We are a start-up in fruit growing, and the first farms are waiting to try our picking service.
We need a tracked picking robot: a vehicle with a six-axis arm, its controller and a hand-held teaching panel.

1. Ten a year, built to order. Aim for 45,000 euros each, with no more than 10,000 euros of tooling in all.
2. The arm carries 5 kg at its tool flange, which follows ISO 9409-1-50-4-M6. The hand grips fruit of 20 to 50 mm.
3. At about 0.5 m height, the wrist gets 550 mm beyond the vehicle's front and 400 mm beyond one side. It returns to a taught point within 1 mm.
4. The vehicle passes a 1,000 mm gap. Without the arm it is at most 1,250 mm long. It weighs at most 230 kg, for our vans' tail lifts.
5. It works on soft, wet ground: mean ground pressure at most 15 kPa, slopes of 15°, 6 km/h on the level, and turning on the spot. A ridge 70 mm high and 300 mm wide passes under its middle.
6. It runs four hours on a charge, at 48 V.
7. The top takes 600 N anywhere. There are four places to heave or lash it by, each good for 490 N.
8. It meets dew, wet leaves and splashes from the ground. We stop work in rain.
9. There is an emergency stop on the vehicle and one on the panel. If power fails, the wrist sinks no more than 25 mm.
10. Our own mechanics change the battery, a track or any arm joint on the farm with hand tools.

## Design

**What soft ground and a long arm ask for**

I plan with 200 kg until the first robot is weighed. On a 15° slope that needs 200 × 9.81 × sin 15° = 508 N, plus about 200 N of rolling resistance. For a knock I let two wheels take the whole weight and half as much again, 1,500 N each.

The level arm loads its shoulder most. The 5 kg reach out to 0.92 m at the flange's centre and give 45 N m. About 14 kg of arm, centred 0.55 m out, add 76 N m. J2 must therefore hold about 120 N m.

**The arm stands at the front, the load behind it**

The links are 408 and 376 mm long with a 102.5 mm wrist offset, so the wrist reaches 886.5 mm. The arm's foot stands 304 mm ahead of the hull's middle. From the middle itself the wrist would get only 336 mm past the tracks, and the brief asks for 550.

Controller, converter and radio transmitter stand on the deck behind. The controller takes the left side, so the arm picks ahead and to the right.

On the level the arm's 120 N m cannot tip the robot sideways: even 175 kg on a track edge 365 mm out resists 627 N m. Tipping forward over the front wheels, and on a 15° slope, is to be worked out from the centre of gravity.

**Tracks that spread the weight and still turn**

Each track is 150 mm wide, with 540 mm between its outer road wheels. That gives 1,962 N / (2 × 0.15 × 0.54 m²) = 12 kPa. A 100 mm track of the same length would press with 18 kPa. A longer one would resist turning more.

Rigid wheels would be cheaper, but each stone would jolt the arm. Four wheels a side therefore hang on bell cranks with 19 mm of travel. Upright springs would need eight springs and eight brackets. Instead each pair of cranks squeezes one level spring between them, so four springs do and the hull needs no brackets. The wire is 4.5 mm and the rate about 22 N/mm. Rubber buffers end the travel.

The cranks are 20 mm aluminium 6061-T6 plate with welded hubs. They rock on 22 mm pins of 42CrMo4. A 1,500 N knock acts 97 mm from the pin's root: 145 N m / 1,038 mm³ = 140 MPa. The stub axle's 17 mm seat sees 75 N m / 482 mm³ = 156 MPa. Quenched and tempered, the steel yields above 650.

**Driving the tracks**

A 1,000 W motor with a 7.5:1 right-angle gearbox gives 44 N m at 200 rpm. At the belt's 95.5 mm cord radius that is 461 N a side, 922 N in all, against about 710 N on the slope. The speed is 2.0 m/s.

Turning on the spot with a friction of 0.8 takes 0.8 × 1,962 × 0.54 / 4 = 212 N m, and rolling adds about 58. The tracks, 580 mm apart, give 267 at the drives' rating and 364 at their peak of 60 N m each.

The belt pulls 104 mm outside the hull wall. The sprocket's hub therefore runs in its own 6007 bearing in a carrier, which keeps most of that lever off the gearbox shaft.

**A steel hull, because of the price**

The hull is a welded box 372 mm wide, with 5 mm sides of S355 and a 4 mm belly of S235. Aluminium sides would save about 10 kg, which the mass limit does not need, and would cost more to buy and weld.

Tapped bars behind the walls take the pins. The wheels' bars stand on the belly, which takes their leverage. Foam tape shuts the cross seams, sealant the ledges, and four drains let out what gets in.

**Joints that a mechanic can change**

A bought arm would save design work, but its sealed joints go back to their maker, which breaks need 10. I build six modules in two sizes. Each has a strain-wave reducer of 100:1, a frameless motor, a brake, encoders and a drive board. Planetary gears with 5 arcminutes of play would let the wrist move 1.3 mm from J2 alone.

One module size would be simpler. But three large modules in the wrist add about 9 kg near 0.8 m, or 70 N m, and J2 would pass its 140 N m rating.

The large motor has its air gap at 24 mm radius and a 33 mm stack. At 16 kPa of lasting shear it gives 2π × 0.024² × 0.033 × 16,000 = 1.9 N m. Times 101 and 0.78 that is 150 N m at the joint. A 25 mm stack would give 114, less than J2 holds.

- J1 carries weight only on a slope: about 120 × sin 15° = 31 N m.
- J2 holds 120 N m, and J3 less, on the same module: 140 rated, 200 peak.
- J4 holds about 10 N m with 5 kg at the flange's centre. J5 and J6 hold less. The small module is rated at 14 N m, and its motor gives 17.

The modules join by keyhole couplings. Screw heads pass the keyholes, the part turns 12°, a radial screw locates it, and a thin spanner tightens the ring through a groove. Twelve M4 at 3.5 N m clamp with about 4.4 kN each: 12 × 4.4 × 0.15 × 49 mm = 388 N m of grip against 200.

**Links and the hand**

The upper arm is a 90 × 5 mm tube and the forearm 76 × 4, both 6061-T6, with ends bonded 22 mm deep and dowelled. At 200 N m of bending the glue in the upper arm sees about 1.8 MPa of shear.

The hand is a bought 24 V gripper with a camera. Its printed fingers open from 16 to 56 mm between the rubber pads.

**What ten a year allows**

One die-casting or injection mould could use up the tooling money. Housings and elbow are sand-cast in A356 from simple patterns, then machined. Caps, fingers and panel shells are printed in PA12. Sheet parts are laser-cut and bent, and most of the rest is turned, milled or sawn from stock. Motors, reducers, bearings, tracks, battery and boxed electrical units are bought; the circuit boards are my own.

**Power, wires and stopping**

A 48 V, 45 Ah battery lies low in the hull behind a 100 A fuse and an isolator. A converter steadies the arm's supply. Two power wires and two CAN wires run from board to board through the hollow joints, so nothing hangs outside the arm's links.

Each brake in the arm is a spring-loaded pin that drops into a six-toothed star on the motor shaft. In a large joint the star slips at 2 N m, or 202 N m at the output, so a stop at speed does not break teeth.

**Building and opening it**

The hull is welded and coated. Then come pins, cranks, drives and wheels, the tracks, the electrics, and the covers and deck. Joints are built aside and coupled outward from the foot.

Four screws and three plugs free the deck over the battery hatch, and with its leads off, four more screws under the belly free the battery. Six free a skirt, and the track comes off with the idler pushed back.

**Check against the brief**

1. Cost: not costed. Steel hull, sand castings and printed caps serve it. Price and tooling both need quotes before release.
2. Payload: met at the flange's centre; a load further out must be lighter. Flange: met, four M6 on a 50 mm circle and a 63 mm spigot. Fruit size: met, 16 to 56 mm.
3. Reach: met, 640 mm ahead with the idler fully forward, and 452 mm beyond the right handles. Return within 1 mm: to be tested.
4. Width: met, 868 mm over the handles. Length: met, about 1,120 mm with the rear cable loops. Mass: not shown. I estimate 175 to 200 kg against 230; the pieces' masses must be added up before release.
5. Pressure: met, 12 kPa. Slope and turning: the drives suffice by calculation, with a little of their peak torque for turning; grip on wet ground is to be tested, and tipping on the slope worked out. Speed: met, 7.2 km/h. Ridge: met on firm ground, 78 mm under the belly's screw heads at full spring travel; with the 12 mm treads sunk in it would be 4 mm short there, but all eight wheels reach their buffers only at 8 × 1,000 N, four times the weight. At one and a half times the weight each wheel carries 368 N and gives at most 7 mm, which leaves 78 + 19 − 7 − 12 = 78 mm. Ground that swallows more than the treads is to be tested.
6. Four hours: to be tested. The battery's 2,160 Wh allow 540 W on average; the draw of a working day is to be worked out. Voltage: met, 48 V.
7. Top: met by calculation for the deck; the fenders' edges and the controller's cover are to be tested. 600 N at the deck's rear corner, 136 mm outside the hull, gives about 136 MPa over a 100 mm strip of the 6 mm plate, which yields at about 190. Handles: to be tested, as they pull on 2 mm sheet.
8. Wet: not met yet. The controller has a fan grille and must stay out of rain. The grille needs a splash guard and the converter's open terminals a cover; neither is in the model yet. With both fitted, splashing is to be tested.
9. Stops: met, on front cover, rear panel and teaching panel. The front one lies under the working arm, so the one on the rear panel, in series with it, can be reached from behind. Sinking: to be tested. One tooth is 0.6° at a joint, about 15 mm at the wrist from J2 to J4 together. That is from rest; when the arm moves down the stars slip further, which must be calculated and the arm's speed limited to suit.
10. Service: to be tested. The deck is heavy with the controller on it.

Some weak spots stay open. The controller blocks the arm over part of the left side. The arm has no mechanical end stops, so only software guards its wires; the modules must get stops. The suspension has no separate damper; if it bounces on trial, each pair of cranks needs one.

design.py (build123d, millimetres) builds the pieces and their assembly, and ends with product, the parts list, where each made piece names the folder of its shop programs. Its other words: bodies: what moves as one, the first standing still; joins: how the copies of a body hold; joints: a tree, each at 0 in the pose drawn; stops: copies that meet at the end of a range; couples: gears, screws, belts and cables; springs: their two ends; cables: drawn only; order: each copy with the way it comes from, and how far; show: about six seconds of the product at work; yearly: how many are made in a year; spec: the ratings, loads, sizes and flows of such a product; drives: what moves each axis; tools: tool points with their payload. Part 1 of 4:

FILE: design.py
"""Tracked picking robot: a sprung rubber-track base with a six-axis 5 kg arm, its controller and its pendant."""

from math import acos, atan2, cos, degrees, dist, hypot, pi, radians, sin, tan

from build123d import *

# x is to the vehicle's right, y forward, z up.

# ---------------------------------------------------------------- threads and fits
PITCH = {2.5: 0.45, 3: 0.5, 4: 0.7, 5: 0.8, 6: 1, 8: 1.25, 10: 1.5, 12: 1.75, 16: 2}
CLEAR = {2.5: 2.9, 3: 3.4, 4: 4.5, 5: 5.5, 6: 6.6, 8: 9, 10: 11, 12: 12.2, 16: 16.5}
TAP_DRILL = {2.5: 2.05, 3: 2.5, 4: 3.3, 5: 4.2, 6: 5, 8: 6.8, 10: 8.5, 12: 10.2, 16: 14}
CAP_HEAD = {2.5: 4.5, 3: 5.5, 4: 7, 5: 8.5, 6: 10, 8: 13}
HEXAGON = {3: (5.5, 2), 4: (7, 2.8), 10: (16, 6.4)}  # across flats, height
SLIP = 0.025  # play a side of pilots and bonded seats
PRESS, TIGHT, SNUG = 0.04, 0.01, 0.004  # interference a side: of plastic with metal, of the running gear's bearings, of the arm's thin ones
LEAD = 0.5  # lead-in chamfer
CLINCH = {3: (4.2, 6.3, 1.5), 4: (5.4, 7.9, 2)}  # self-clinching nuts: hole, body, height
LOCK_WASHER = (8.7, 16.6, 2.5)  # a pair of wedge washers for M8
PORTS = {"outlet": 22, "arm": 22, "bus": 20, "pendant": 16, "charge": 16, "link": 12}  # threads of the round connectors; those of one size are keyed apart
PANEL_NUTS = {22: ("Panel nut", 27), 20: ("Bus nut", 24), 16: ("Socket nut", 19), 12: ("Small nut", 14)}  # across flats
PANEL_HOLE, BUTTON_HOLE, ENABLE_HOLE, BUTTON_BACK, PANEL_PLAY = 22, 12, 16, 16, 0.4

# ---------------------------------------------------------------- hull
HULL_HALF, HULL_WALL, BELLY_T, TOP_T, COVER_T = 186, 5, 4, 4, 2
HULL_IN = HULL_HALF - HULL_WALL
BELLY_Z, HULL_TOP, CHIN_Z = 100, 328, 158
TOP_REAR, TOP_FRONT, TAIL_Y, NOSE_Y = -285, 400, -503, 500
BELLY_REAR, BELLY_FRONT = -400, 400
REAR_SLOPE, FRONT_SLOPE = 28, 45
PANEL_LENGTH = 140
LEDGE_W, LEDGE_T = 25, 6
LEDGE_X = HULL_IN - LEDGE_W / 2
REAR_LEDGE, TAIL_LEDGE, REAR_SCREWS = (14, 134.5), (147.5, 236), (24, 124, 158, 224)  # down the slope
FRONT_LEDGE, FRONT_SCREWS = (14, 128), (28, 114)
BAR_W, BAR_T, BAR_Y = 25, 16, (-268, 230, 378)
DECK_SCREW_Y = 178  # just ahead of the controller
HATCH = (280, 384, -24)  # width, length, middle
HATCH_SEAL = (308, 416, 3)  # a foam sheet under the deck
SEAL_BAR, SEAL_TAPE, SEAL_GAP = (12, 3), (9, 6), 4  # a bar and a foam tape under each seam, and the room that the tape is squeezed to
DRAIN_D, DRAINS = 6, [(sx * 170, sy * 385) for sx in (-1, 1) for sy in (-1, 1)]
ISOLATOR_AT, OUTLET_AT, DISPLAY_AT = (-125, 54), (122, 72), (0, 108)  # across, down the slope
BUS_AT, CHARGE_AT = (-12, 205), (112, 168)
STOP_AT, REAR_STOP_AT = (0, 70), (-20, 54)  # on the front cover, which the arm works above; on the rear panel
DISPLAY, DISPLAY_SCREWS = (46, 30), 27  # the radio units fit the same window
RADOME, RADIO_BACK = 20, 4  # a radio unit's plastic case stands outside the steel, and only its socket reaches in
RECEIVER_AT = (100, 70)  # on the front cover
PIVOT_PAD, SLIDE_PAD = (190, 50, 15), (110, 25, 10)  # tapped bars inside the hull's wall

# ---------------------------------------------------------------- skirts, deck and riser
SKIRT_X, SKIRT_T, SKIRT_BEND = 392, 2, 6
FENDER_IN, FENDER_Z = 156, HULL_TOP + SKIRT_T
SKIRT = [(-328, 335), (-328, 245), (-338, 235), (-330, 145, 8), (-180, 110, 60), (250, 110, 60), (322, 122, 30), (450, 245, 8), (338, 314), (338, 335)]
SKIRT_WINDOW = [(196, 133, 2), (278, 199, 6), (376, 210, 2), (356, 186, 6), (272, 133, 6)]
SKIRT_SLITS = [((46, 240), (156, 240)), ((-150, 312), (-25, 312)), ((80, 312), (150, 312)), *[((63 + 34 * k, 176), (116 + 34 * k, 208)) for k in range(4)]]
SLIT_W = 5
FENDER_WINDOWS = [(322, -176, 100, 128), (322, 216, 100, 112)]  # middle, width, length
POSTS, POST_D, POST_THREAD = [(-270, 180), (20, 145), (300, 240)], 20, 20
POST_LENGTH = SKIRT_X - SKIRT_T - HULL_HALF
HANDLES, HANDLE_Z, HANDLE_SPAN, HANDLE_OUT, HANDLE_BAR = (-165, 240), 296, 176, 42, (12, 20)
DECK_HALF, DECK_REAR, DECK_FRONT, DECK_T = 322, -322, 186, 6
DECK_Z = FENDER_Z + DECK_T
RISER_HALF, RISER_LENGTH, RISER_WALL_H, RISER_T = 130, 186, 50, 12
RISER_Y = (BAR_Y[1] + BAR_Y[2]) / 2
CHEEK_T, RISER_WALL_T = 25, 12
RISER_BOLT_X = RISER_HALF - CHEEK_T / 2
RISER_BOLTS = [(sx * RISER_BOLT_X, y - RISER_Y) for sx in (-1, 1) for y in BAR_Y[1:]]
RISER_WALL_Y, RISER_WALL_SCREWS = (RISER_LENGTH - RISER_WALL_T) / 2, (-85, 85)
RISER_WALL_L, RISER_WALL_THREAD = 2 * (RISER_HALF - CHEEK_T) - 1, 12
RISER_Z = HULL_TOP + RISER_WALL_H + RISER_T

# ---------------------------------------------------------------- running gear
TRACK_X, TRACK_W, BELT_T, TREAD_H, LINKS, CORD = 290, 150, 12, 12, 38, 5.5
TRACK_HOLE, HORN = (24, 16), (9, 23, 18)  # sprocket hole; guide horn from, to, height
SPROCKET_Y, IDLER_Y, END_Z, END_R = -395, 421, 200, 90
SPROCKET_T, TEETH, TOOTH = 12, 10, (20, 10, 10)  # root, tip, height
WHEEL_R, TYRE_T, WHEEL_W, GROOVE_W, GROOVE_DEPTH = 55, 7.5, 100, 52, 30
WHEEL_Z = TREAD_H + BELT_T + WHEEL_R
TYRE_W = (WHEEL_W - GROOVE_W) / 2 - 2
ROLLER = (20, END_Z + END_R - WHEEL_R)
IDLER_CORE_R, IDLER_HOLE, IDLER_RINGS = 23, 25, ((36, 4, 0), (54, 4, 45))  # two rings of holes: radius, count, first angle
WHEEL_BEARING = (17, 35, 10)  # 6003
PAIRS, PIVOT_OFF, PIVOT_Z, WHEEL_ARM = (-160, 200), 30, 140, 60
CRANK_T, CRANK_SWING, STOP_R, STOP_HOLE = 20, 16, 50, 38
CRANK_AXLE = (WHEEL_ARM, WHEEL_Z - PIVOT_Z)
CRANK_STOP = (STOP_R * cos(radians(CRANK_SWING / 2)), -STOP_R * sin(radians(CRANK_SWING / 2)))
SEAT_AT, SEAT_FLANGE, SEAT_TAIL, SEAT_NOSE = (30, 70), 4, (10, 10), (20.4, 22)
CRANK = [(-27, -12, 24), (54, -88, 14), (86, -62, 14), (82, 0, 30), (50, 50, 20), (50, 87, 6), (SEAT_AT[0], 87, 2), (SEAT_AT[0], 50, 6), (-27, 17, 24)]
PIVOT_D, BUSH = 22, (25, 18.5, 28, 1.5)  # bush to ISO 4379: outside, length, flange across and thick
CRANK_HUB, CRANK_SPIGOT, NIPPLE_Z = (40, 74), 34, 37  # diameter, length
PIVOT_HEX, STOP_HEX, PIN_FLANGE, PIN_STUD, PIN_THREAD, END_PLAY = 36, 24, 7.4, HULL_WALL + PIVOT_PAD[2], 21, 0.1
PIVOT_RELIEF, STOP_PIN, BUFFER = (13, 4), 14.5, (14, 24)  # the buffer's bore and outside
CRANK_INNER = PIN_FLANGE + END_PLAY + BUSH[3]  # from the hull's wall
PIVOT_END = CRANK_INNER + CRANK_HUB[1] + BUSH[3] + END_PLAY
CRANK_X = HULL_HALF + CRANK_INNER + CRANK_T / 2
AXLE_X = CRANK_X + CRANK_T / 2
AXLE_THREAD, AXLE_HEX, AXLE_HEX_L, AXLE_NECK, AXLE_STUD, AXLE_TIP = 16, 30, 14, 22, 18, 21
AXLE_RELIEF = (9.6, 3)  # diameter, width
AXLE_SHOULDER = TRACK_X - WHEEL_W / 2 - AXLE_X
SPRING_D, SPRING_WIRE, SPRING_COILS, SPRING_FREE = 31, 4.5, 10, 116
SPRING_LENGTH = 2 * (PIVOT_OFF + SEAT_AT[0] - SEAT_FLANGE)
BLOCK, BLOCK_BOLT, BLOCK_TRAVEL = (134, 40, AXLE_X - HULL_HALF), 42, 30
JACK_BLOCK, JACK_Y = (30, 25, 12), IDLER_Y - BLOCK[0] / 2 - 28
GEAR_PILOT, GEAR_BOLT_R, GEAR_SHAFT, GEAR_KEY, GEAR_D = 65, 42.5, 22, 6, 100  # planetary gearbox's output face
HUB_BEARING, CARRIER_L = (35, 62, 14), 70  # 6007
HUB_START, HUB_FLANGE, HUB_PILOT, HUB_BOLT_R = 6, (90, 12), 50, 35
HUB_FACE = TRACK_X - SPROCKET_T / 2 - HULL_HALF
HUB_END, GEAR_SHAFT_END, END_WASHER = HUB_FACE + SPROCKET_T - 1, 56, (36, 5)

# ---------------------------------------------------------------- electrics in the hull
FLOOR_Z = BELLY_Z + BELLY_T
BATTERY, BATTERY_Y, BATTERY_POSTS, BATTERY_POST = (250, 280, 195), 18, [(-60, 120), (60, 120)], (14, 12)
BATTERY_GRIP, BATTERY_GRIP_Y, BATTERY_BAR = (100, 70, 42), 65, (20, 10)  # two sunken handles
BATTERY_SCREWS = [(sx * 100, sy * 110) for sx in (-1, 1) for sy in (-1, 1)]
EAR, EAR_T = 12, 2
UNITS = {  # length, width, height, cooling fins, terminals
    "Track driver": (84, 118, 36, 6, 8), "Main fuse": (56, 28, 30, 0, 2), "Track contactor": (50, 40, 58, 0, 6), "Branch fuses": (56, 40, 30, 0, 5),
    "Converter": (206, 80, 76, 0, 6), "Computer": (150, 120, 46, 12, 8), "Safety relay": (110, 24, 80, 0, 14), "Arm contactor": (50, 40, 58, 0, 6),
    "Logic supply": (100, 56, 30, 6, 4), "Brake resistor": (140, 36, 24, 8, 2), "Precharge resistor": (28, 16, 14, 0, 2)}
HULL_UNITS = [("Track driver", -100, 304), ("Track driver", 100, 304), ("Track contactor", 85, 195), ("Track contactor", -85, 195), ("Precharge resistor", 0, 195)]
NOSE_UNITS = [("Main fuse", -60, 58), ("Branch fuses", 60, 58)]  # up the belly's front slope, just behind the front cover
VEHICLE_BOARD, VEHICLE_BOARD_Y, VEHICLE_PILLAR, BOARD_T = (80, 100), 305, 10, 1.6
VEHICLE_HOLES = [(sx * (VEHICLE_BOARD[0] / 2 - 5), sy * (VEHICLE_BOARD[1] / 2 - 5)) for sx in (-1, 1) for sy in (-1, 1)]
VEHICLE_PLUGS = {"supply": (-20, -42), "coil": (0, -42), "stop": (20, -42), "radio": (33, -22), "bus": (-33, -22), "left": (-33, 14), "right": (33, 14), "gauge": (-33, -4)}

# ---------------------------------------------------------------- on the deck
BOX_AT, BOX, BOX_T, BOX_FOOT = (-198, -29), (208, 398, 162), 2, 20
BOX_COVER_SCREWS = [(sx * (BOX[0] / 2 + BOX_FOOT - 7), y) for sx in (-1, 1) for y in (-170, 0, 170)]
BOX_BASE_SCREWS = [(sx * 88, sy * 178) for sx in (-1, 1) for sy in (-1, 1)]
BOX_UNITS = [("Computer", 0, 100), ("Brake resistor", 0, 18), ("Logic supply", -35, -32), ("Precharge resistor", 62, -32),
             ("Arm contactor", 45, -86), ("Arm contactor", -45, -86), ("Safety relay", 0, -125)]
BOX_SOCKETS = {"pendant": (-78, 125), "link": (-44, 125), "arm": (-78, 78), "bus": (-60, 32)}  # across, up
BOX_BUTTONS = {"Power button": (59, 61), "Reset button": (72, 31)}
BOX_TERMINALS, TERMINAL = [(0, 108), (0, 68)], (40, 20)
FAN, FAN_Z, FAN_HOLES = (80, 25), 110, 71.5
ANTENNA_AT = (72, 100)  # upright on the controller's front
CONVERTER_AT = (50, 136)
PENDANT_AT, PENDANT, PENDANT_R, PENDANT_WALL = (-232, -6), (336, 232), 22, 3
PENDANT_LOW, PENDANT_HIGH, PENDANT_TAPER = 38, 14, 14
SCREEN, SCREEN_X, SCREEN_RIM, SCREEN_T = (246, 186), -12, 7, 10
PENDANT_STOP, PENDANT_GLAND = (143, 88), (132, 25)
PENDANT_ENABLE, PENDANT_POWER = (80, 25), (-80, 25)  # on the far side
GRIP_NOTCH, GRIP_PITCH, GRIP_COUNTS = (18, 10, 1.2), 40, (6, 4)  # width, height, depth; on a long side, on a short one
PENDANT_SCREWS = [(-153, -92), (-153, 92), (148, -70), (148, 50)]
REMOTE_AT, REMOTE_TURN, REMOTE, REMOTE_FOOT = (246, -197), -13, (188, 168, 36), 4
GIMBALS, GIMBAL_D, REMOTE_SCREEN = [(-54, 42), (54, 42)], 54, (0, -38, 96, 54)

# ---------------------------------------------------------------- arm
SHOULDER_HEIGHT, SHOULDER_OFFSET, UPPER_ARM, ELBOW_OFFSET, FOREARM, WRIST_OFFSET, TOOL_OFFSET = 122, 140.5, 408, 121.5, 376, 102.5, 94
POSE = (2, 41, -66, 22, -30, 0)  # each joint's angle from the arm standing straight
JOINT_RANGE, RATIO = 175, 100
SLANT, TWIST, LOCK_PLAY = 12, 12, 0.1  # of a housing's rim; of a coupling's bayonet; of its locating screw
RIM_BEAD, NECK_BAND, NECK_SLANT = (0.8, 3), (0.6, 1.5), -9  # raised on a housing, at its rim and at its output end: how far, and the least width
CAP_WALL, CAP_GAP, GASKET_T, PLATE_T, PLATE_SPIGOT = 2.5, 0.8, 1, 3, 2
BOARD_PILLARS, CAP_PILLARS, PILLAR_THREAD, LEAD_ANGLE, PLUG_ANGLE = (90, 210, 330), (30, 150, 270), 6.5, 240, 300
SEAL_WEB = 1  # the shoulder between a motor's shaft seal and its front bearing
PRELOAD_H, FRICTION_T, TUBE_SEAL_T, TUBE_PLAY, ENCODER_RING_T = 1, 1, 3, 0.01, 3.5
CLIP_T, CLIP_W, CLIP_GAP, CLIP_GROOVE, CLIP_LAND = 0.6, 1.6, 2, (0.7, 0.45), 1  # retaining rings without ears; the groove's width and depth, and the shaft beyond it


class Large:
    """Joints 1 to 3. z runs from the output to the cap, and the branch points along x. The inside is"""
    tag, radius, bore, rim, crown, cap_round = "large", 59, 55, 48, 72, 11
    out, branch, branch_r, blend = -74, SHOULDER_OFFSET - 74, 55, 4.5
    flange_r, flange_t, disc, groove, groove_r = 55, 12, 4, 3.6, 44
    bolt, bolts, bolt_r, bolt_length, keyhole = 4, 12, 49, 12, 9
    pilot_r, pilot_h, lock_z, lock_length, rib, boss_r = 15, 9, 4.5, 45, 4.5, 5
    reducer, spline_r, spline_t, recess, flex_r, race_r, race_t, hat_t = 25, 42.5, 10, 2, 31, 45, 24, 3  # size 25 strain-wave unit
    fixed_r, fixed_screws, fixed_length, moving_r, moving_screws, moving_length = 51, 12, 40, 38.5, 16, 25
    can_r, can_flange, can_end, shoulder_t, pillar_r = 45, 5, 23, 12, 41.5
    nose, nose_r = 9.5, 24  # the can's nose carries the shaft seal and the front bearing inside the flexspline
    bearing, bearing_name, seal, tube_bearing = (25, 37, 7), "6805", (25, 32, 4), (15, 21, 4)
    stator_r, gap_r, rotor_bore_r, stack, winding = 38, 24, 15, (-18, 15), 5
    shaft_bore, tube, flat = 18, (16, 13), 0.8
    rear_bearing_z, preload, preload_n = 16, (30, 36.8, 2 * 0.4), 240  # nested wave springs: bore, outside, thickness of all turns; force as fitted
    star_z, clutch, clutch_h, clutch_n, spacer_t = 31.5, (26, 34, 0.8), 2.5, 270, 1.5  # at a friction of 0.25 the star slips at 2 N m, the joint's peak
    star_r, star_root, star_t, pin, solenoid, ears, pull = 24, 21.5, 3, 5, (22, 14), (-30, 10), (2.5, 5)
    ring_r, board_r, board_pillar, cap_pillar, lead_r, gasket_r = (22, 13), 50, 20, 30, 32, 56.3
    plugs = {"power in": (0, 22), "bus in": (-14, -17), "power out": (28, 7), "bus out": (28, -9), "wrist in": (-20, 14), "brake": (-38, 0)}
    plug_pitch, plug_height = {"power": 11, "bus": 2, "wrist": 3.5, "motor": 7.92}, {"power": 8.5, "bus": 6, "wrist": 7, "motor": 11, "brake": 4.2}
    lead_d, lead_hole, phase_d, lead_rise = 4.5, 6, 2.1, 21
    rated, peak, speed, watts = 140, 200, 150, 500
    grams = {"outer": 480, "inner": 340, "spline": 250, "flex": 100, "wave": 130, "stator": 760, "rotor": 250, "solenoid": 28}


class Small:
    """Joints 4 to 6, laid out like the large ones. The inside is"""
    tag, radius, bore, rim, crown, cap_round = "small", 39, 35, 35, 57, 8
    out, branch, branch_r, blend = -51, WRIST_OFFSET - 51, 37.5, 4
    flange_r, flange_t, disc, groove, groove_r = 37, 8, 2.5, 2.8, 28
    bolt, bolts, bolt_r, bolt_length, keyhole = 3, 10, 32, 10, 7
    pilot_r, pilot_h, lock_z, lock_length, rib, boss_r = 11, 7, 3.8, 30, 4, 4
    reducer, spline_r, spline_t, recess, flex_r, race_r, race_t, hat_t = 14, 25, 6.5, 1.5, 18, 27, 15.5, 2.5  # size 14 strain-wave unit
    fixed_r, fixed_screws, fixed_length, moving_r, moving_screws, moving_length = 32, 8, 25, 22, 8, 16
    can_r, can_flange, can_end, shoulder_t, pillar_r = 29, 3.5, 13, 8, 25.75
    nose = 0  # the shaft seal and the front bearing lie in the can's floor
    bearing, bearing_name, seal, tube_bearing = (15, 24, 5), "6802", (15, 21, 3), (8, 12, 3.5)
    stator_r, gap_r, rotor_bore_r, stack, winding = 22.5, 13.5, 9, (-5, 7), 3
    shaft_bore, tube, flat = 9.5, (8.5, 6), 0.5
    rear_bearing_z, preload, preload_n = 8.5, (20.5, 23.8, 4 * 0.2), 80
    star_z, clutch, clutch_h, clutch_n, spacer_t = 19.5, (15.5, 21, 0.4), 1.2, 75, 1  # the star slips at 0.34 N m
    star_r, star_root, star_t, pin, solenoid, ears, pull = 15, 13, 2, 3, (14, 9), (-19, 7.5), (1, 1.5)
    ring_r, board_r, board_pillar, cap_pillar, lead_r, gasket_r = (14, 7.5), 31.5, 15, 25, 20, 36
    plugs = {"power in": (0, 13.5), "bus in": (-8, -11), "power out": (17, 4.5), "bus out": (18, -4.5), "brake": (-21, 0)}
    plug_pitch, plug_height = {"power": 3.5, "bus": 2, "motor": 5}, {"power": 7, "bus": 6, "motor": 7, "brake": 4.2}
    lead_d, lead_hole, phase_d, lead_rise = 2.5, 4, 1.2, 15.5
    rated, peak, speed, watts = 14, 35, 180, 100
    grams = {"outer": 160, "inner": 100, "spline": 45, "flex": 35, "wave": 45, "stator": 95, "rotor": 25, "solenoid": 8}


for j in (Large, Small):  # the stack along a joint's axis
    j.back = j.out + j.flange_t
    j.front = j.back + 0.5
    j.band = j.disc + j.groove + 0.4
    j.spline_z = j.back - j.recess
    j.race_z = j.spline_z + j.spline_t
    j.hat_z = j.race_z + j.race_t
    j.can_z = j.hat_z + j.hat_t
    j.shoulder_z = j.can_z + j.can_flange
    j.nose_z = j.can_z - j.nose
    j.seal_z = j.nose_z + LEAD
    j.bearing_z = j.seal_z + j.seal[2] + SEAL_WEB
    j.plate_z = j.can_end + PLATE_T
    j.spacer_z = j.rear_bearing_z + j.bearing[2]
    j.clutch_z = j.star_z - FRICTION_T - j.clutch_h
    j.ring_z = j.star_z + j.star_t + FRICTION_T
    j.shaft_end = j.ring_z + ENCODER_RING_T
    j.tube_seal_z = j.shaft_end - j.tube_bearing[2] - TUBE_SEAL_T - 0.5
    j.board_z = j.plate_z + j.board_pillar
    j.tube_end = j.board_z + BOARD_T + 1
    j.wave_seat_r, j.star_seat_r = j.bearing[0] / 2 - 0.5, j.bearing[0] / 2 - 0.05
    j.wave_z = j.spline_z + 1
    j.pin_stroke = j.star_r - j.star_root
    j.thread = j.bolt_length - j.disc + 1.2
    j.socket = Plane((j.branch, 0, 0), x_dir=(0, 1, 0), z_dir=(1, 0, 0))

FOOT_D, FOOT_T, FOOT_H, FOOT_WEB, FOOT_BORE = 172, 12, SHOULDER_HEIGHT + Large.out, 9, 88
FOOT_BOLT_R, FOOT_DOWELS, FOOT_SOCKET_Z, FOOT_SPOT = 74, [(-74, 0), (74, 0)], 27.5, 27
FOOT_SLOT = (2, 6 + 2 * SLIP)  # between centres, width: the left dowel only clocks the foot, and the right one locates it
UPPER_TUBE, UPPER_FLARE, FORE_TUBE, FORE_COLLAR, BOND_L, BOND_GAP = (90, 5), 36, (76, 4), 9, 22, 0.1
TUBE_BORING, LINK_PIN = 0.3, (5, 8)  # taken from a tube's wall at its ends; two dowels clock each end
ELBOW_X, ELBOW_Z, ELBOW_COLLARS, ELBOW_WALL, ELBOW_END = ELBOW_OFFSET + Large.out, 69, (3, 5), 4.5, 13
UPPER_TUBE_L = UPPER_ARM - 2 * (Large.branch + UPPER_FLARE)
FORE_TUBE_L = FOREARM - ELBOW_Z - Small.branch - 2 * FORE_COLLAR
ELBOW_SOCKETS = (Plane((0, 0, 0), x_dir=(0, 1, 0), z_dir=(-1, 0, 0)), Plane((ELBOW_X, 0, ELBOW_Z), x_dir=(0, 1, 0), z_dir=(0, 0, 1)))
TOOL_R, TOOL_RING_T, TOOL_BORE_R, TOOL_FLOOR, TOOL_FACE = 38, 10, 29, -29, -TOOL_OFFSET - Small.out
TOOL_SCREW_R, TOOL_SCREWS, TOOL_SOCKET_Z, TOOL_BOARD_R, TOOL_PILLAR_R, TOOL_PILLAR = 33, 5, -18, 25, 20, 5
TOOL_THREADS = (7.5, 6, 9.5)  # depths: rim, floor, face
TOOL_PLUGS = {"power": (0, 4), "bus": (0, -3.6), "tool": (5, 14)}
ISO_SPIGOT, ISO_RECESS, ISO_BOLT_R, ISO_DOWEL, ISO_STEP = 63, 31.5, 25, 6, 5  # ISO 9409-1-50-4-M6
TOOL_PLATE, TOOL_PLATE_RIM = (140, 70, 8), 2  # length, width, thickness; the rim round the flange's spigot
GRIPPER_AT, GRIPPER, GRIPPER_SCREWS, JAW_STROKE, PINION_R = -86, (32, 64, 26), 22, 20, 4
PINION_TURN = degrees(JAW_STROKE / PINION_R)
CAMERA_AT, CAMERA, CAMERA_SCREWS = -52, (25, 64, 20), 22.5
FINGER_L, FINGER_W, FRUIT_R = 36, 20, 30  # for fruit of 20 to 50 across
FINGER_PAD, PAD_FLOOR = (16, 3), -6  # diameter, thickness; the floor of its recess in the cup

# ---------------------------------------------------------------- modelling helpers
UP, DOWN = (Align.CENTER, Align.CENTER, Align.MIN), (Align.CENTER, Align.CENTER, Align.MAX)
FLIP = Rot(180, 0, 0)


def polar(r, angle):
    return r * cos(radians(angle)), r * sin(radians(angle))


def bolt_circle(r, count, start=None):
    """Evenly spaced places, the first half a pitch from x."""
    return [polar(r, (180 / count if start is None else start) + 360 * k / count) for k in range(count)]


def outline(corners):
    """A face from its corners; a third number rounds that corner."""
    area = sum(a[0] * b[1] - a[1] * b[0] for a, b in zip(corners, [*corners[1:], corners[0]]))
    with BuildSketch() as sketch:
        Polygon(*[c[:2] for c in (corners if area > 0 else corners[::-1])], align=None)
        for x, y, *radius in corners:
            if radius:
                fillet(sketch.vertices().sort_by_distance((x, y, 0))[0], radius[0])
    return sketch.sketch


def chamfered(profile):
    """A lathe profile (radius, z) with its chamfers drawn out; a third number chamfers that corner."""
    points = []
    for before, (r, z, *size), after in zip([profile[-1], *profile], profile, [*profile[1:], profile[0]]):
        for other in (before, after) if size else ():
            share = size[0] / dist((r, z), other[:2])
            points.append((r + (other[0] - r) * share, z + (other[1] - z) * share))
        points += [] if size else [(r, z)]
    return points


def section(profile):
    """The half section of a turned piece, to revolve about z."""
    return Plane.XZ * outline(chamfered(profile))


def sleeve(inner_r, outer_r, z0, z1, chamfer=None):
    """The profile of a plain ring."""
    edge = (chamfer,) if chamfer else ()
    return [(inner_r, z0, *edge), (outer_r, z0, *edge), (outer_r, z1, *edge), (inner_r, z1, *edge)]


def inset(path, t):
    """The line that runs t to the right of a path."""
    ways = [atan2(b[1] - a[1], b[0] - a[0]) for a, b in zip(path, path[1:])]
    normals = [(sin(w), -cos(w)) for w in ways]
    pairs = zip([normals[0], *normals], [*normals, normals[-1]])
    return [(p[0] + t * (m[0] + n[0]) / (1 + m[0] * n[0] + m[1] * n[1]), p[1] + t * (m[1] + n[1]) / (1 + m[0] * n[0] + m[1] * n[1])) for p, (m, n) in zip(path, pairs)]


def folded(path, t, radius):
    """The section of a bent sheet that lies to the right of a path."""
    right = [(b[0] - a[0]) * (c[1] - b[1]) < (b[1] - a[1]) * (c[0] - b[0]) for a, b, c in zip(path, path[1:], path[2:])]
    near, far = path, inset(path, t)
    near = [near[0], *[(*p, radius + t * turn) for p, turn in zip(near[1:], right)], near[-1]]
    far = [far[0], *[(*p, radius + t * (not turn)) for p, turn in zip(far[1:], right)], far[-1]]
    return outline(near + far[::-1])


def level(z):
    return Plane.XY.offset(z)


def under(z):
    """A face that looks down, with x and y as seen from below."""
    return Plane((0, 0, z), x_dir=(1, 0, 0), z_dir=(0, 0, -1))


def drill(face, spots, d, depth):
    """Holes down from a face."""
    with Locations(*[face.location * Pos(x, y) for x, y in spots]):
        Cylinder(d / 2, depth, align=DOWN, mode=Mode.SUBTRACT)


def tap(face, spots, m, depth):
    """Blind threads, drilled two pitches deeper."""
    drill(face, spots, m, depth)
    drill(face, spots, TAP_DRILL[m], depth + 2 * PITCH[m])


def boss(face, spots, d, height):
    """Round bosses up from a face."""
    with Locations(*[face.location * Pos(x, y) for x, y in spots]):
        Cylinder(d / 2, height, align=UP)


def block(x, y, z, mode=Mode.ADD):
    """A box between two values on each axis."""
    with Locations((sum(x) / 2, sum(y) / 2, sum(z) / 2)):
        Box(x[1] - x[0], y[1] - y[0], z[1] - z[0], mode=mode)


def span(size, middle=0):
    return middle - size / 2, middle + size / 2


def hexagon(across_flats):
    return outline(bolt_circle(across_flats / 2 / cos(pi / 6), 6, 0))


def rounded(width, length, radius, x=0, y=0):
    return outline([(x + sx * width / 2, y + sy * length / 2, radius) for sx, sy in ((-1, -1), (1, -1), (1, 1), (-1, 1))])


def d_hole(radius, flat):
    """The bore for a shaft with a flat toward y."""
    with BuildSketch() as sketch:
        Circle(radius)
        with Locations((0, 2 * radius - flat)):
            Rectangle(2 * radius, 2 * radius, mode=Mode.SUBTRACT)
    return sketch.sketch


# ---------------------------------------------------------------- hull pieces
TAIL_Z = HULL_TOP - (TOP_REAR - TAIL_Y) * tan(radians(REAR_SLOPE))
NOSE_Z = HULL_TOP - (NOSE_Y - TOP_FRONT) * tan(radians(FRONT_SLOPE))
# The covers' outer faces: x across, y down the slope. Holes are given as (across, down).
REAR_FACE = Plane((0, TOP_REAR, HULL_TOP), x_dir=(-1, 0, 0), z_dir=(0, -sin(radians(REAR_SLOPE)), cos(radians(REAR_SLOPE))))
FRONT_FACE = Plane((0, TOP_FRONT, HULL_TOP), x_dir=(1, 0, 0), z_dir=(0, sin(radians(FRONT_SLOPE)), cos(radians(FRONT_SLOPE))))
BELLY_PATH = [(NOSE_Y - COVER_T - 3, CHIN_Z), (BELLY_FRONT, BELLY_Z), (BELLY_REAR, BELLY_Z), (TAIL_Y + COVER_T + 3, CHIN_Z)]
PIVOTS = [(y + way * PIVOT_OFF, PIVOT_Z, way) for y in PAIRS for way in (-1, 1)]
STOP_PINS = [(y + way * STOP_R, z) for y, z, way in PIVOTS]
SLIDE_SCREWS = [(y + s * BLOCK_BOLT, z) for y, z in (ROLLER, (IDLER_Y, END_Z)) for s in (-1, 1)]
NOSE_FLOOR = Plane(Pos(0, *BELLY_PATH[1]) * Rot(degrees(atan2(CHIN_Z - BELLY_Z, BELLY_PATH[0][0] - BELLY_FRONT)), 0, 0) * Pos(0, 0, BELLY_T))


def on_rear(spot):
    return -spot[0], spot[1]


def ledge_spots(places):
    return [(s * LEDGE_X, place) for s in (-1, 1) for place in places]


def ear_holes(kind, x=0, y=0):
    """Where a bought unit is screwed down."""
    length, width = UNITS[kind][:2]
    return [(x + s * (length + EAR) / 2, y + v) for s in (-1, 1) for v in ((10 - width / 2, width / 2 - 10) if width > 60 else (0,))]


def unit_holes(units):
    return [hole for unit in units for hole in ear_holes(*unit)]


def make_hull_side():
    """Drawn in the vehicle's (y, z); one plate serves both sides."""
    tail = inset([(TAIL_Y, CHIN_Z), (TAIL_Y, TAIL_Z), (TOP_REAR, HULL_TOP)], COVER_T)
    nose = inset([(TOP_FRONT, HULL_TOP), (NOSE_Y, NOSE_Z), (NOSE_Y, CHIN_Z)], COVER_T)
    top = HULL_TOP - TOP_T
    rear_top = (tail[2][0] - (tail[2][1] - top) / tan(radians(REAR_SLOPE)), top)
    front_top = (nose[0][0] + (nose[0][1] - top) / tan(radians(FRONT_SLOPE)), top)
    face = level(HULL_WALL)
    with BuildPart() as part:
        extrude(outline([tail[0], (*tail[1], 6), rear_top, front_top, (*nose[1], 6), nose[2], (BELLY_FRONT, BELLY_Z - 1), (BELLY_REAR, BELLY_Z - 1)]), HULL_WALL)
        drill(face, [(SPROCKET_Y, END_Z)], GEAR_PILOT + 0.4, HULL_WALL)
        drill(face, [(SPROCKET_Y + y, END_Z + z) for y, z in bolt_circle(GEAR_BOLT_R, 4)] + POSTS, CLEAR[8], HULL_WALL)
        drill(face, [p[:2] for p in PIVOTS], CLEAR[16], HULL_WALL)
        drill(face, STOP_PINS, CLEAR[12], HULL_WALL)
        drill(face, SLIDE_SCREWS, CLEAR[8], HULL_WALL)
    return part.part


PIVOT_PAD_Z = FLOOR_Z + PIVOT_PAD[1] / 2
PIVOT_PAD_THREADS = {m: [(s * reach, PIVOT_Z - PIVOT_PAD_Z) for s in (-1, 1)] for m, reach in ((16, PIVOT_OFF), (12, PIVOT_OFF + STOP_R))}
SLIDE_PAD_THREADS = {8: [(-BLOCK_BOLT, 0), (BLOCK_BOLT, 0)]}


def make_pad(size, threads):
    """A tapped bar, welded inside the wall. The pivots' pad stands on the belly, which takes the wheels' leverage."""
    with BuildPart() as part:
        Box(*size, align=UP)
        for m, spots in threads.items():
            drill(level(size[2]), spots, m, size[2])
    return part.part


def make_pivot_pad():
    return make_pad(PIVOT_PAD, PIVOT_PAD_THREADS)


def make_slide_pad():
    return make_pad(SLIDE_PAD, SLIDE_PAD_THREADS)


def make_belly():
    face = level(FLOOR_Z)
    with BuildPart() as part:
        extrude(Plane.YZ * folded(BELLY_PATH, BELLY_T, 4), HULL_IN, both=True)
        drill(face, [(x, y + BATTERY_Y) for x, y in BATTERY_SCREWS], CLEAR[6], BELLY_T)
        drill(face, DRAINS, DRAIN_D, BELLY_T)
        drill(face, unit_holes(HULL_UNITS), 4, BELLY_T)
        drill(NOSE_FLOOR, unit_holes(NOSE_UNITS), 4, BELLY_T)
        drill(face, [(x, y + VEHICLE_BOARD_Y) for x, y in VEHICLE_HOLES], 3, BELLY_T)
    return part.part


LEDGES = {  # from, to, threads, size
    "Rear ledge": (*REAR_LEDGE, REAR_SCREWS[:2], 5), "Tail ledge": (*TAIL_LEDGE, REAR_SCREWS[2:], 5), "Front ledge": (*FRONT_LEDGE, FRONT_SCREWS, 5),
    "Top ledge": (BAR_Y[0] + 35, BAR_Y[1] - 35, (DECK_SCREW_Y,), 6)}


def make_ledge(name):
    """A tapped flat bar, welded inside the hull under a cover."""
    start, end, threads, m = LEDGES[name]
    with BuildPart() as part:
        block(span(LEDGE_W), (start, end), (-LEDGE_T, 0))
        drill(Plane.XY, [(0, y) for y in threads], m, LEDGE_T)
    return part.part


def make_cross_bar():
    with BuildPart() as part:
        Box(2 * HULL_IN, BAR_W, BAR_T, align=DOWN)
        drill(Plane.XY, [(-RISER_BOLT_X, 0), (RISER_BOLT_X, 0)], 8, BAR_T)
        drill(Plane.XY, ledge_spots([0]), 6, BAR_T)
    return part.part


def make_seal_bar():
    with BuildPart() as part:
        Box(2 * HULL_IN, *SEAL_BAR, align=DOWN)
    return part.part


def make_hatch_seal():
    """Closed-cell foam, stuck under the deck, which squeezes its rim onto the top plate by a third"""
    with BuildPart() as part:
        extrude(rounded(*HATCH_SEAL[:2], 20), HATCH_SEAL[2])
    return part.part


def make_jack_block():
    with BuildPart() as part:
        Box(*JACK_BLOCK, align=UP)
        drill(level(JACK_BLOCK[2]), [(0, 0)], 10, JACK_BLOCK[2])
    return part.part


def make_top_plate():
    face = level(TOP_T)
    with BuildPart() as part:
        block(span(2 * HULL_HALF), (TOP_REAR + 1, TOP_FRONT - 0.5), (0, TOP_T))
        extrude(rounded(HATCH[0], HATCH[1], 20, y=HATCH[2]), TOP_T, mode=Mode.SUBTRACT)
        drill(face, ledge_spots([*BAR_Y, DECK_SCREW_Y]), CLEAR[6], TOP_T)
        drill(face, [(s * RISER_BOLT_X, y) for s in (-1, 1) for y in BAR_Y], CLEAR[8], TOP_T)
    return part.part


def window_screws(face, reach=DISPLAY_SCREWS):
    return face, [(-reach, 0), (reach, 0)]


def cut_window(face, t, size=DISPLAY, reach=DISPLAY_SCREWS):
    """The window of a panel unit, and the holes for its two clinch nuts."""
    extrude(face * rounded(size[0] - 3, size[1] - 3, 1), -t, mode=Mode.SUBTRACT)
    drill(*window_screws(face, reach), CLINCH[3][0], t)


DISPLAY_FACE, RECEIVER_FACE = Plane(Pos(*on_rear(DISPLAY_AT))), Plane(FRONT_FACE.location * Pos(*RECEIVER_AT))


def make_rear_panel():
    """Drawn on the rear slope."""
    with BuildPart() as part:
        extrude(rounded(2 * HULL_HALF, PANEL_LENGTH - 1, 2, y=(PANEL_LENGTH + 1) / 2), -COVER_T)
        drill(Plane.XY, ledge_spots(REAR_SCREWS[:2]), CLEAR[5], COVER_T)
        drill(Plane.XY, [on_rear(ISOLATOR_AT), on_rear(REAR_STOP_AT)], PANEL_HOLE + PANEL_PLAY, COVER_T)
        drill(Plane.XY, [on_rear(OUTLET_AT)], PORTS["outlet"] + PANEL_PLAY, COVER_T)
        cut_window(DISPLAY_FACE, COVER_T)
    return part.part


def make_rear_cover():
    seam = REAR_FACE.from_local_coords((0, PANEL_LENGTH + 2, 0))
    with BuildPart() as part:
        extrude(Plane.YZ * folded([(TAIL_Y, CHIN_Z), (TAIL_Y, TAIL_Z), (seam.Y, seam.Z)], COVER_T, 3), HULL_HALF, both=True)
        drill(REAR_FACE, ledge_spots(REAR_SCREWS[2:]), CLEAR[5], COVER_T)
        drill(REAR_FACE, [on_rear(BUS_AT)], PORTS["bus"] + PANEL_PLAY, COVER_T)
        drill(REAR_FACE, [on_rear(CHARGE_AT)], PORTS["charge"] + PANEL_PLAY, COVER_T)
    return part.part


def make_front_cover():
    seam = FRONT_FACE.from_local_coords((0, 2, 0))
    with BuildPart() as part:
        extrude(Plane.YZ * folded([(seam.Y, seam.Z), (NOSE_Y, NOSE_Z), (NOSE_Y, CHIN_Z)], COVER_T, 3), HULL_HALF, both=True)
        drill(FRONT_FACE, ledge_spots(FRONT_SCREWS), CLEAR[5], COVER_T)
        drill(FRONT_FACE, [STOP_AT], PANEL_HOLE + PANEL_PLAY, COVER_T)
        cut_window(RECEIVER_FACE, COVER_T)
    return part.part


HANDLE_SCREWS = [(y + s * HANDLE_SPAN / 2, HANDLE_Z) for y in HANDLES for s in (-1, 1)]


def make_right_skirt():
    """Fender and side plate in one bent sheet. With its six screws out it slides from under the deck, and the track can be changed."""
    side = Plane.YZ.offset(SKIRT_X)
    with BuildPart() as part:
        extrude(Plane.XZ * folded([(FENDER_IN, FENDER_Z), (SKIRT_X, FENDER_Z), (SKIRT_X, BELLY_Z)], SKIRT_T, SKIRT_BEND), NOSE_Y, both=True)
        extrude(Plane.YZ * outline(SKIRT), SKIRT_X + 1, mode=Mode.INTERSECT)
        extrude(side * outline(SKIRT_WINDOW), -SKIRT_T, mode=Mode.SUBTRACT)
        with BuildSketch(side):
            for a, b in SKIRT_SLITS:
                SlotCenterPoint(((a[0] + b[0]) / 2, (a[1] + b[1]) / 2), b, SLIT_W)
        extrude(amount=-SKIRT_T, mode=Mode.SUBTRACT)
        for x, y, width, length in FENDER_WINDOWS:
            extrude(level(FENDER_Z) * rounded(width, length, 6, x, y), -SKIRT_T, mode=Mode.SUBTRACT)
        drill(side, POSTS, CLEAR[8], SKIRT_T)
        drill(side, HANDLE_SCREWS, CLEAR[6], SKIRT_T)
        drill(level(FENDER_Z), [(LEDGE_X, y) for y in (*BAR_Y[:2], DECK_SCREW_Y)], CLEAR[6], SKIRT_T)
    return part.part


def make_left_skirt():
    """The right one's mirror image"""
    with BuildPart() as part:
        mirror(make_right_skirt(), Plane.YZ)
    return part.part


def make_skirt_post():
    with BuildPart() as part:
        Cylinder(POST_D / 2, POST_LENGTH, align=UP)
        for end in (level(POST_LENGTH), under(0)):
            tap(end, [(0, 0)], 8, POST_THREAD)
    return part.part


def in_box(spots):
    return [(BOX_AT[0] + x, BOX_AT[1] + y) for x, y in spots]


def make_deck():
    face, notch = level(DECK_T), HULL_HALF + 2
    with BuildPart() as part:
        extrude(outline([(-DECK_HALF, DECK_REAR, 4), (-notch, DECK_REAR, 4), (-notch, TOP_REAR, 4), (notch, TOP_REAR, 4), (notch, DECK_REAR, 4),
                         (DECK_HALF, DECK_REAR, 4), (DECK_HALF, DECK_FRONT, 4), (-DECK_HALF, DECK_FRONT, 4)]), DECK_T)
        drill(face, ledge_spots([BAR_Y[0], DECK_SCREW_Y]), CLEAR[6], DECK_T)
        drill(face, [(s * RISER_BOLT_X, BAR_Y[0]) for s in (-1, 1)], 17, DECK_T)  # room for screw heads
        drill(face, in_box(unit_holes(BOX_UNITS)), 10, DECK_T)  # room for the clinch nuts
        drill(face, in_box(BOX_COVER_SCREWS + BOX_BASE_SCREWS), 5, DECK_T)
        drill(face, ear_holes("Converter", *CONVERTER_AT), 4, DECK_T)
    return part.part


def make_riser_top():
    face = level(RISER_T)
    with BuildPart() as part:
        extrude(rounded(2 * RISER_HALF, RISER_LENGTH, 2), RISER_T)
        drill(face, RISER_BOLTS, CLEAR[8], RISER_T)
        drill(face, [(x, s * RISER_WALL_Y) for x in RISER_WALL_SCREWS for s in (-1, 1)], CLEAR[5], RISER_T)
        drill(face, bolt_circle(FOOT_BOLT_R, 4), 8, RISER_T)
        drill(face, FOOT_DOWELS, 6, RISER_T)
    return part.part


def make_riser_cheek():
    with BuildPart() as part:
        Box(CHEEK_T, RISER_LENGTH, RISER_WALL_H, align=UP)
        drill(level(RISER_WALL_H), [(0, y) for _, y in RISER_BOLTS[:2]], CLEAR[8], RISER_WALL_H)
    return part.part


def make_riser_wall():
    with BuildPart() as part:
        Box(RISER_WALL_L, RISER_WALL_T, RISER_WALL_H, align=UP)
        tap(level(RISER_WALL_H), [(x, 0) for x in RISER_WALL_SCREWS], 5, RISER_WALL_THREAD)
    return part.part


def make_vehicle_board():
    with BuildPart() as part:
        Box(*VEHICLE_BOARD, BOARD_T, align=UP)
        drill(level(BOARD_T), VEHICLE_HOLES, 3.2, BOARD_T)
    return part.part


# ---------------------------------------------------------------- running gear, mostly
def make_bell_crank():
    """x points toward its wheel and y up; turned over, it serves the other way."""
    face = level(CRANK_T / 2)
    with BuildPart() as part:
        extrude(outline(CRANK), CRANK_T / 2, both=True)
        drill(face, [(0, 0)], CRANK_SPIGOT, CRANK_T)
        drill(face, [CRANK_AXLE], AXLE_THREAD, CRANK_T)
        drill(face, [CRANK_STOP], STOP_HOLE, CRANK_T)  # the rubber buffer meets either side of this hole
        drill(Plane((*SEAT_AT, 0), z_dir=(-1, 0, 0)), [(0, 0)], SEAT_TAIL[0], SEAT_TAIL[1] + 2)
    return part.part


def crank_hub_profile(stock=0):
    bore, spigot, (d, length) = BUSH[0] / 2 - stock, CRANK_SPIGOT / 2 - 0.15, CRANK_HUB
    return [(bore, 0, LEAD + stock), (spigot, 0, 0.3), (spigot, CRANK_T), (d / 2, CRANK_T), (d / 2, length, LEAD), (bore, length, LEAD + stock)]


NIPPLE_FACE = Plane((0, -CRANK_HUB[0] / 2, NIPPLE_Z), x_dir=(1, 0, 0), z_dir=(0, -1, 0))


def make_crank_hub():
    """Welded into the crank, it carries the outer bush out beside the wheel. The grease nipple points down."""
    with BuildPart() as part:
        revolve(section(crank_hub_profile()), Axis.Z)
        drill(NIPPLE_FACE, [(0, 0)], 6, CRANK_HUB[0] / 2)
    return part.part


def pin_profile(m, relief, across_flats, d, end):
    """A pin that screws into the hull's pad and seats on its wide hexagon; z = 0 is the wall."""
    neck, corner = relief[0] / 2, across_flats * 7 / 12
    return [(0, -PIN_STUD), (m / 2, -PIN_STUD, m / 10), (m / 2, -relief[1]), (neck, -relief[1]), (neck, 0), (across_flats / 2, 0), (corner, across_flats / 20),
            (corner, PIN_FLANGE - across_flats / 20), (across_flats / 2, PIN_FLANGE), (d / 2, PIN_FLANGE), (d / 2, end, 1), (0, end)]


PIVOT_PIN_SIZES = (16, PIVOT_RELIEF, PIVOT_HEX, PIVOT_D - 2 * SLIP, PIVOT_END)
STOP_PIN_SIZES = (12, AXLE_RELIEF, STOP_HEX, STOP_PIN, CRANK_INNER + CRANK_T + 1)


def make_pivot_pin():
    with BuildPart() as part:
        revolve(section(pin_profile(*PIVOT_PIN_SIZES)), Axis.Z)
        extrude(hexagon(PIVOT_HEX), PIVOT_END, both=True, mode=Mode.INTERSECT)
        tap(level(PIVOT_END), [(0, 0)], 8, PIN_THREAD)
    return part.part


def make_stop_pin():
    with BuildPart() as part:
        revolve(section(pin_profile(*STOP_PIN_SIZES)), Axis.Z)
        extrude(hexagon(STOP_HEX), PIVOT_END, both=True, mode=Mode.INTERSECT)
    return part.part


def make_buffer():
    """Rubber tube, pushed tight over the stop pin."""
    with BuildPart() as part:
        revolve(section(sleeve(BUFFER[0] / 2, BUFFER[1] / 2, 0, CRANK_T)), Axis.Z)
    return part.part


SEAT_PROFILE = [(0, -SEAT_FLANGE - SEAT_TAIL[1]), (SEAT_TAIL[0] / 2 + PRESS, -SEAT_FLANGE - SEAT_TAIL[1], 1), (SEAT_TAIL[0] / 2 + PRESS, -SEAT_FLANGE), (SPRING_D / 2, -SEAT_FLANGE),
                (SPRING_D / 2, 0), (SEAT_NOSE[0] / 2 + 0.5, 0), (SEAT_NOSE[0] / 2 + 0.5, 4), (SEAT_NOSE[0] / 2 - 3, SEAT_NOSE[1]), (0, SEAT_NOSE[1])]


def make_spring_seat():
    with BuildPart() as part:
        revolve(section(SEAT_PROFILE), Axis.Z)
    return part.part

def make_suspension_spring():
    with BuildPart() as part:
        revolve(section(sleeve(SPRING_D / 2 - SPRING_WIRE, SPRING_D / 2, 0, SPRING_LENGTH)), Axis.Z)
    return part.part


AXLE_END = AXLE_SHOULDER + WHEEL_W - 1
RELIEF_R, RELIEF_W = AXLE_RELIEF[0] / 2, AXLE_RELIEF[1]
STUD_RELIEF_R, STUD_RELIEF_W = PIVOT_RELIEF[0] / 2, PIVOT_RELIEF[1]
AXLE_CORNER, AXLE_BEVEL = AXLE_HEX * 7 / 12, AXLE_HEX / 20
AXLE_PROFILE = [(0, -AXLE_STUD), (AXLE_THREAD / 2, -AXLE_STUD, AXLE_THREAD / 10), (AXLE_THREAD / 2, -STUD_RELIEF_W), (STUD_RELIEF_R, -STUD_RELIEF_W), (STUD_RELIEF_R, 0),
                (AXLE_HEX / 2, 0), (AXLE_CORNER, AXLE_BEVEL), (AXLE_CORNER, AXLE_HEX_L - AXLE_BEVEL), (AXLE_HEX / 2, AXLE_HEX_L),
                (AXLE_NECK / 2, AXLE_HEX_L), (AXLE_NECK / 2, AXLE_SHOULDER), (WHEEL_BEARING[0] / 2, AXLE_SHOULDER), (WHEEL_BEARING[0] / 2, AXLE_END, LEAD),
                (RELIEF_R, AXLE_END), (RELIEF_R, AXLE_END + RELIEF_W), (6, AXLE_END + RELIEF_W), (6, AXLE_END + AXLE_TIP, 1.2), (0, AXLE_END + AXLE_TIP)]


def make_stub_axle():
    """It serves road wheels, rollers and idlers. The M16 stud is tightened to 160 N m and seats on the hexagon; the wheel's nut is M12."""
    with BuildPart() as part:
        revolve(section(AXLE_PROFILE), Axis.Z)
        extrude(hexagon(AXLE_HEX), AXLE_END + AXLE_TIP, both=True, mode=Mode.INTERSECT)
    return part.part


def wheel_profile(rim_r, groove_r, tight, lip=0):
    """A spool that clears the track's horns, with a 6003 seat in each end; the lip stops a tyre."""
    seat, width, bore = WHEEL_BEARING[1] / 2 - tight, WHEEL_BEARING[2], 15
    tread = [(rim_r, GROOVE_W / 2 + 2), (rim_r + lip, GROOVE_W / 2 + 2)] if lip else []
    half = [(bore, WHEEL_W / 2 - width), (seat, WHEEL_W / 2 - width), (seat, WHEEL_W / 2, LEAD), (rim_r, WHEEL_W / 2, 1), *tread, (rim_r + lip, GROOVE_W / 2), (groove_r, GROOVE_W / 2)]
    return half + [(r, -z, *edge) for r, z, *edge in half[::-1]]


WHEEL_PROFILE = wheel_profile(WHEEL_R - TYRE_T - BOND_GAP, WHEEL_R - GROOVE_DEPTH, TIGHT, 2)
IDLER_PROFILE = wheel_profile(END_R, IDLER_CORE_R, TIGHT)
IDLER_HOLES = [hole for ring in IDLER_RINGS for hole in bolt_circle(*ring)]
SPACER_PROFILE = sleeve(WHEEL_BEARING[0] / 2 + 0.5, 11, WHEEL_BEARING[2] - WHEEL_W / 2, WHEEL_W / 2 - WHEEL_BEARING[2])


def make_road_wheel():
    with BuildPart() as part:
        revolve(section(WHEEL_PROFILE), Axis.Z)
    return part.part


def make_tyre():
    with BuildPart() as part:
        revolve(section(sleeve(WHEEL_R - TYRE_T, WHEEL_R, 0, TYRE_W)), Axis.Z)
    return part.part


def make_idler():
    """Wherever it is set, a straight key reaches the slide block's screws through one ring of holes or the other."""
    with BuildPart() as part:
        revolve(section(IDLER_PROFILE), Axis.Z)
        drill(level(WHEEL_W / 2), IDLER_HOLES, IDLER_HOLE, WHEEL_W)
    return part.part


def make_bearing_spacer():
    with BuildPart() as part:
        revolve(section(SPACER_PROFILE), Axis.Z)
    return part.part


def make_slide_block():
    with BuildPart() as part:
        Box(*BLOCK, align=UP)
        with BuildSketch():
            with Locations((-BLOCK_BOLT, 0), (BLOCK_BOLT, 0)):
                SlotCenterToCenter(BLOCK_TRAVEL, CLEAR[8])
        extrude(amount=BLOCK[2], mode=Mode.SUBTRACT)
        drill(level(BLOCK[2]), [(0, 0)], AXLE_THREAD, BLOCK[2])
    return part.part


CARRIER_SEAT_R, HUB_SEAT_R = HUB_BEARING[1] / 2 - TIGHT, HUB_BEARING[0] / 2 + TIGHT
CARRIER_PROFILE = [(GEAR_PILOT / 2, 0, LEAD), (GEAR_D / 2, 0, LEAD), (GEAR_D / 2, CARRIER_L, 1), (CARRIER_SEAT_R, CARRIER_L, LEAD), (CARRIER_SEAT_R, CARRIER_L - HUB_BEARING[2]),
                   (28, CARRIER_L - HUB_BEARING[2]), (28, HUB_START), (GEAR_PILOT / 2, HUB_START)]
HUB_PROFILE = [(GEAR_SHAFT / 2, HUB_START, LEAD), (HUB_BEARING[0] / 2 - 0.5, HUB_START, LEAD), (HUB_BEARING[0] / 2 - 0.5, CARRIER_L - HUB_BEARING[2] - 2), (HUB_SEAT_R, CARRIER_L - HUB_BEARING[2] - 0.5),
               (HUB_SEAT_R, CARRIER_L + 0.5), (21, CARRIER_L + 0.5), (21, HUB_FACE - HUB_FLANGE[1]), (HUB_FLANGE[0] / 2, HUB_FACE - HUB_FLANGE[1], LEAD), (HUB_FLANGE[0] / 2, HUB_FACE, LEAD),
               (HUB_PILOT / 2 - 0.15, HUB_FACE), (HUB_PILOT / 2 - 0.15, HUB_END, 1), (GEAR_SHAFT / 2, HUB_END, LEAD)]
KEYWAY_TO = GEAR_SHAFT / 2 + 2.8  # DIN 6885


def make_hub_carrier():
    with BuildPart() as part:
        revolve(section(CARRIER_PROFILE), Axis.Z)
        drill(level(CARRIER_L), bolt_circle(GEAR_BOLT_R, 4), CLEAR[8], CARRIER_L)
    return part.part


def make_sprocket_hub():
    """It stops on the gearbox shaft's shoulder; its own shoulder stays 0.5 off the bearing, which carries the track's pull only."""
    with BuildPart() as part:
        revolve(section(HUB_PROFILE), Axis.Z)
        block((0, KEYWAY_TO), span(GEAR_KEY), (0, HUB_END), Mode.SUBTRACT)
        drill(level(HUB_FACE), bolt_circle(HUB_BOLT_R, 5), 8, HUB_FLANGE[1])
    return part.part


def make_sprocket():
    root, tip, height = TOOTH
    tooth = outline([(END_R - 2, -root / 2), (END_R + height, -tip / 2, 3), (END_R + height, tip / 2, 3), (END_R - 2, root / 2)])
    with BuildPart() as part:
        with BuildSketch():
            Circle(END_R)
            with PolarLocations(0, TEETH, 90):
                add(tooth)
        extrude(amount=SPROCKET_T)
        drill(level(SPROCKET_T), [(0, 0)], HUB_PILOT, SPROCKET_T)
        drill(level(SPROCKET_T), bolt_circle(HUB_BOLT_R, 5), CLEAR[8], SPROCKET_T)
        drill(level(SPROCKET_T), bolt_circle(60, 5, 0), 28, SPROCKET_T)
    return part.part


def make_end_washer():
    with BuildPart() as part:
        Cylinder(END_WASHER[0] / 2, END_WASHER[1], align=UP)
        drill(level(END_WASHER[1]), [(0, 0)], CLEAR[8], END_WASHER[1])
    return part.part


# The wheels that shape a track, counter-clockwise in (y, z).
TRACK_WHEELS = [(SPROCKET_Y, END_Z, END_R), (PAIRS[0] - PIVOT_OFF - WHEEL_ARM, WHEEL_Z, WHEEL_R), (PAIRS[1] + PIVOT_OFF + WHEEL_ARM, WHEEL_Z, WHEEL_R), (IDLER_Y, END_Z, END_R)]


def track_runs(lift):
    """Arcs (y, z, radius, from, to) of the line that lies `lift` outside the wheels."""
    leave = []
    for (y0, z0, r0), (y1, z1, r1) in zip(TRACK_WHEELS, TRACK_WHEELS[1:] + TRACK_WHEELS[:1]):
        leave.append(degrees(atan2(z1 - z0, y1 - y0) - acos((r0 - r1) / dist((y0, z0), (y1, z1)))))
    return [(y, z, r + lift, a, a + (b - a) % 360) for (y, z, r), a, b in zip(TRACK_WHEELS, leave[-1:] + leave, leave)]


def on_wheel(y, z, r, angle):
    return y + r * cos(radians(angle)), z + r * sin(radians(angle))


def track_loop(lift):
    runs = track_runs(lift)
    with BuildSketch() as sketch:
        with BuildLine():
            for (y, z, r, a, b), after in zip(runs, runs[1:] + runs[:1]):
                CenterArc((y, z), r, a, b - a)
                Line(on_wheel(y, z, r, b), on_wheel(*after[:4]))
        make_face()
    return sketch.sketch


def track_links(phase):
    """A place on the belt's inner face for each link, y pointing out; the cords keep the pitch."""
    runs, legs = track_runs(CORD), []
    for (y, z, r, a, b), after in zip(runs, runs[1:] + runs[:1]):
        legs += [(r * radians(b - a), y, z, r, a, True), (dist(on_wheel(y, z, r, b), on_wheel(*after[:4])), y, z, r, b, False)]
    places = []
    for k in range(LINKS):
        s, leg = (k + phase) * sum(leg[0] for leg in legs) / LINKS, 0
        while s > legs[leg][0]:
            s, leg = s - legs[leg][0], leg + 1
        _, y, z, r, angle, curved = legs[leg]
        places.append(Pos(y, z) * Rot(0, 0, angle - 90 + curved * degrees(s / r)) * Pos(0 if curved else -s, r - CORD))
    return places


def make_track():
    """An endless corded rubber track, 150 x 60 x 38, drawn in (y, z)."""
    top = BELT_T + TREAD_H
    tread = outline([(-12, BELT_T - 3), (12, BELT_T - 3), (7, top), (-7, top)])
    horn = outline([(-14, 2), (-7, -HORN[2]), (7, -HORN[2]), (14, 2)])
    with BuildPart() as part:
        extrude(track_loop(BELT_T), TRACK_W / 2, both=True)
        extrude(track_loop(0), TRACK_W / 2, both=True, mode=Mode.SUBTRACT)
        with Locations(*track_links(0)):
            Box(TRACK_HOLE[0], 3 * BELT_T, TRACK_HOLE[1], mode=Mode.SUBTRACT)
        for shape, phase, starts, width in ((tread, 0.5, [-50], 100), (tread, 0, [-TRACK_W / 2, TRACK_W / 2 - 55], 55), (horn, 0.5, [-HORN[1], HORN[0]], HORN[1] - HORN[0])):
            extrude([(link * Pos(0, 0, z) * shape).face() for link in track_links(phase) for z in starts], width)
    return part.part


# ---------------------------------------------------------------- controller and pendant
BOX_REAR = Plane((0, -BOX[1] / 2, 0), x_dir=(1, 0, 0), z_dir=(0, -1, 0))
BOX_FRONT = Plane((0, BOX[1] / 2, 0), x_dir=(-1, 0, 0), z_dir=(0, 1, 0))
FAN_SCREWS = [(sx * FAN_HOLES / 2, FAN_Z + sy * FAN_HOLES / 2) for sx in (-1, 1) for sy in (-1, 1)]
TERMINAL_SCREWS, TERMINAL_FACES = TERMINAL[0] / 2 + 5, [Plane(BOX_REAR.location * Pos(*at)) for at in BOX_TERMINALS]
ANTENNA_FACE = Plane(BOX_FRONT.location * Pos(*ANTENNA_AT) * Rot(0, 0, 90))
